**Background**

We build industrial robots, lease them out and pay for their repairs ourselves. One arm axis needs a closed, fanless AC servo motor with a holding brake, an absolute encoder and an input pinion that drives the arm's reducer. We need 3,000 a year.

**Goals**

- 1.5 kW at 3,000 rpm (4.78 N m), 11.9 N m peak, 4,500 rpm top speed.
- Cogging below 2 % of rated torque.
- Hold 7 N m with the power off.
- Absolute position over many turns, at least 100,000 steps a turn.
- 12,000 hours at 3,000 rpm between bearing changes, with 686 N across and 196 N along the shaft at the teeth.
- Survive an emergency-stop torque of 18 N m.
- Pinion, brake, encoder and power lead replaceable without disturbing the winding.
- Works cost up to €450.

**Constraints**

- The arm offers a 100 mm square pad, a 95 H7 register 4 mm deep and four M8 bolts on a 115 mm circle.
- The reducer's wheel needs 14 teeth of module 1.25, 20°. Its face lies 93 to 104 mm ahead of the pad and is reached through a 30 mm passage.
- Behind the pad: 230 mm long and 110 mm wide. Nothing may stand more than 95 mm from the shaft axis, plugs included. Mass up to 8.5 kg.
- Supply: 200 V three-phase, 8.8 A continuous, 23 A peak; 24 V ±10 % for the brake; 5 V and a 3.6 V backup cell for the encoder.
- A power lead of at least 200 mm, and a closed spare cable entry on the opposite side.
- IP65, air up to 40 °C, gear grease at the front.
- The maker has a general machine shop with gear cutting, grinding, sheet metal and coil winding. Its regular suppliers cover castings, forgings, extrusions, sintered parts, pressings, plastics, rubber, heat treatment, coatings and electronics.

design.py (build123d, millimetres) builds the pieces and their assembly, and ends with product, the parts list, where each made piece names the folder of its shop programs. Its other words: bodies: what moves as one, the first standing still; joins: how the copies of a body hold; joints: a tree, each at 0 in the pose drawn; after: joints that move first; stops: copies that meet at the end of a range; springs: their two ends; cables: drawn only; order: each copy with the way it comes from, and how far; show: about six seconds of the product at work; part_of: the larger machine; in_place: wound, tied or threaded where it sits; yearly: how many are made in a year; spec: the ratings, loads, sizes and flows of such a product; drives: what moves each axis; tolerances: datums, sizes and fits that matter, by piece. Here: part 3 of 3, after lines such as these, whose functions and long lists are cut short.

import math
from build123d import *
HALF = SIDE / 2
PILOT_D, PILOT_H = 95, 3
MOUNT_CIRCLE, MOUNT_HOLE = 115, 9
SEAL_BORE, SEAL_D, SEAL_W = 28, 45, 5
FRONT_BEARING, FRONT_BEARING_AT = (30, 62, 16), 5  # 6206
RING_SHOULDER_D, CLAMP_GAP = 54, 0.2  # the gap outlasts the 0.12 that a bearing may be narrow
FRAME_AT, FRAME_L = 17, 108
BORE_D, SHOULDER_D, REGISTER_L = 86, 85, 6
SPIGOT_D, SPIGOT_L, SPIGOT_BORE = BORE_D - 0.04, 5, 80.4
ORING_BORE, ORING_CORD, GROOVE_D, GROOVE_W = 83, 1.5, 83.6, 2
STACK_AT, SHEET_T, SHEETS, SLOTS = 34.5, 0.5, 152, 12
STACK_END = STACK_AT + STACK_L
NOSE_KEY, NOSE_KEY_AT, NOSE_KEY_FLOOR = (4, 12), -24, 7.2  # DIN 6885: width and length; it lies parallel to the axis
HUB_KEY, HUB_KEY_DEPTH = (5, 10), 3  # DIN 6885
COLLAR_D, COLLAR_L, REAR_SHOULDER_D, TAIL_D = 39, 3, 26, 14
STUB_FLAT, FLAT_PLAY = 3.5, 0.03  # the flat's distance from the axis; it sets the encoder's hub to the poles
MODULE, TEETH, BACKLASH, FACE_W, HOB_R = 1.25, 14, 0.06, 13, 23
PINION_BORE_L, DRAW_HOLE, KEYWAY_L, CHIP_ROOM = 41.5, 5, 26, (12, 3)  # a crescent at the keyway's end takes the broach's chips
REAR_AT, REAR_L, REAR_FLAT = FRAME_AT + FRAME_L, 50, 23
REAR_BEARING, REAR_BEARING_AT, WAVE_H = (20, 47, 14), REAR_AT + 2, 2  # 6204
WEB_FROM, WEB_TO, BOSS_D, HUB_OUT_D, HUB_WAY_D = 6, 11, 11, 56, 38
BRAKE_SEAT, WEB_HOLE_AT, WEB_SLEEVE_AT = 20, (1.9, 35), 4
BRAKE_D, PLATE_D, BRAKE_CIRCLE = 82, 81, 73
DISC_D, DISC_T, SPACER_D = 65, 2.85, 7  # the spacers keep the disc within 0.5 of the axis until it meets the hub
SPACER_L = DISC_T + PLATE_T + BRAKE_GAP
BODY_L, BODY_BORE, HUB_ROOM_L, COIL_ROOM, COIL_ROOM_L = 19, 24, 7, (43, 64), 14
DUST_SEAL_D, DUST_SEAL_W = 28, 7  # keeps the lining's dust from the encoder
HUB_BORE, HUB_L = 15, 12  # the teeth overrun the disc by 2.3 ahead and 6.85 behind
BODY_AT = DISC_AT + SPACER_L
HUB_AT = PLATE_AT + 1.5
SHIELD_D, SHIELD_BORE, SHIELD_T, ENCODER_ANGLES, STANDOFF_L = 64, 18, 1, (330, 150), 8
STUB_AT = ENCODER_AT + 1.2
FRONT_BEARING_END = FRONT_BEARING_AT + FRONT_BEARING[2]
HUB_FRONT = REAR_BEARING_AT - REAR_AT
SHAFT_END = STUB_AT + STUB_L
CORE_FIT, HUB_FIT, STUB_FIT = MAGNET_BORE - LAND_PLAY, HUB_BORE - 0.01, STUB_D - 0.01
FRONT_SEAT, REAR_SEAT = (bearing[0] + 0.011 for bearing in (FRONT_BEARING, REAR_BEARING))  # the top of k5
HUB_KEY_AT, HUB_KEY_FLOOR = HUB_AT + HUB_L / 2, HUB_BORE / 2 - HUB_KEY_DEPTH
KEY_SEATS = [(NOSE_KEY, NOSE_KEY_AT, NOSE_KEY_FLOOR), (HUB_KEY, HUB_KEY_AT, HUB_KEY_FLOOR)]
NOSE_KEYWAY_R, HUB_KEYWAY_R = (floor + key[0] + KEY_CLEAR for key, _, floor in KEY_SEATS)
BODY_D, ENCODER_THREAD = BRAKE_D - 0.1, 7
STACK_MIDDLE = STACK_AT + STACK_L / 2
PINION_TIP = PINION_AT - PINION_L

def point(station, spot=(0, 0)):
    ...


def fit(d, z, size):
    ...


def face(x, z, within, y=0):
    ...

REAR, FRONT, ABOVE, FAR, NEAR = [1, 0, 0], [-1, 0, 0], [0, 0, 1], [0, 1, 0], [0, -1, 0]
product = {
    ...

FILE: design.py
    # The closer lengths are those between the front bearing and the brake's hub and the encoder's spring.
    "tolerances": {
        "Front flange": {"general": "ISO 2768-mK", "datums": [[HALF - 1, 0, 0], [PILOT_D / 2, 0, -PILOT_H / 2]],
                         "features": [fit(PILOT_D, -PILOT_H / 2, "h7"), fit(FRONT_BEARING[1], FRONT_BEARING_END - 5, "H7"), fit(SEAL_D, 0, "H8"), fit(SPIGOT_D, FRAME_AT + 0.7, "h7"),
                                      fit(GROOVE_D, FRAME_AT + SPIGOT_L / 2, "h9"), face(RING_SHOULDER_D / 2 + 2, FRONT_BEARING_AT, 0.05), face(HALF - 3, FRAME_AT, 0.05)]},
        "Frame": {"general": "ISO 2768-mK", "features": [fit(BORE_D, REGISTER_L / 2, "H7"), fit(BORE_D, FRAME_L / 2, "JS7"), face(HALF - 3, FRAME_L, 0.1)]},
        "Rear housing": {"general": "ISO 2768-mK", "datums": [[HALF - 3, 0, 0], [SPIGOT_D / 2, 0, -0.7]],
                         "features": [fit(SPIGOT_D, -0.7, "h7"), fit(REAR_BEARING[1], HUB_FRONT + 5, "H7"), fit(BRAKE_D, REAR_L - 5, "H7"), fit(GROOVE_D, -SPIGOT_L / 2, "h9"),
                                      face(HUB_OUT_D / 2 - 4, BRAKE_SEAT, 0.1)]},
        "Brake body": {"general": "ISO 2768-mK", "features": [fit(BODY_D, BODY_L / 2, "h7"), fit(DUST_SEAL_D, BODY_L - DUST_SEAL_W / 2, "H8"), face(SHIELD_D / 2, BODY_L, 0.1)]},
        # The bearing seats come to k5, and the keyways to P9.
        "Rotor shaft": {"general": "ISO 2768-mK",
                        "features": [fit(FRONT_SEAT, FRONT_BEARING_END - 5, "h5"), fit(REAR_SEAT, REAR_BEARING_AT + 5, "h5"), fit(STUB_FIT, SHAFT_END - 5, "h6"), fit(HUB_FIT, HUB_KEY_AT, "h6"),
                                     fit(SEAL_BORE, -1, "h9"), fit(TAIL_D, BODY_AT + BODY_L, "h9"), *[fit(CORE_FIT, z, "h7") for z in (STACK_AT + 1, STACK_MIDDLE, STACK_END - 1)],
                                     *[{"at": [floor + 1, 0, middle + length / 2], "size": "JS9"} for (_, length), middle, floor in KEY_SEATS],
                                     face(HUB_FIT / 2 + 1, HUB_AT, 0.1), face(STUB_FIT / 2 + 1, STUB_AT, 0.1), face(STUB_FLAT - FLAT_PLAY, SHAFT_END - 5, 0.02)]},
        "Brake hub": {"general": "ISO 2768-mK", "features": [fit(HUB_BORE, HUB_L / 2, "H7"), face(HUB_KEYWAY_R - 1, HUB_L / 2, 0.015, HUB_KEY[0] / 2)]},
        "Friction disc": {"features": [face(DISC_D / 2 - 5, DISC_T, 0.03)]},  # disc, armature and spacers set the air gap
        "Brake spacer": {"features": [face(SPACER_D / 2 - 0.5, SPACER_L, 0.02)]},
        # Both tapers are ground to one pair of gauges, and bear on 80 % of their length.
        "Pinion": {"general": "ISO 2768-mK", "features": [face(NOSE_KEYWAY_R - 0.5, 2 - KEYWAY_L, 0.015, NOSE_KEY[0] / 2)]},
    },
    # IP 65 holds for the body with the angle plug on; the harness's plugs lie inside the robot. Top speed is 4500 rpm, rated speed 3000.
    "spec": {"grams": 7700, "volts": 200, "watts": 1500, "ip": 65, "rpm": 3000,
             "mates": [["Front flange-1", f"PCD {MOUNT_CIRCLE}"]],
             "loads": [{"joint": "shaft", "newton_metres": 18}, {"on": "Pinion-1", "newtons": 686, "way": [0, 0, -1], "at": point(PINION_TIP + FACE_W / 2)},
                       {"on": "Pinion-1", "newtons": 196, "way": REAR, "at": point(PINION_TIP)}]},
}
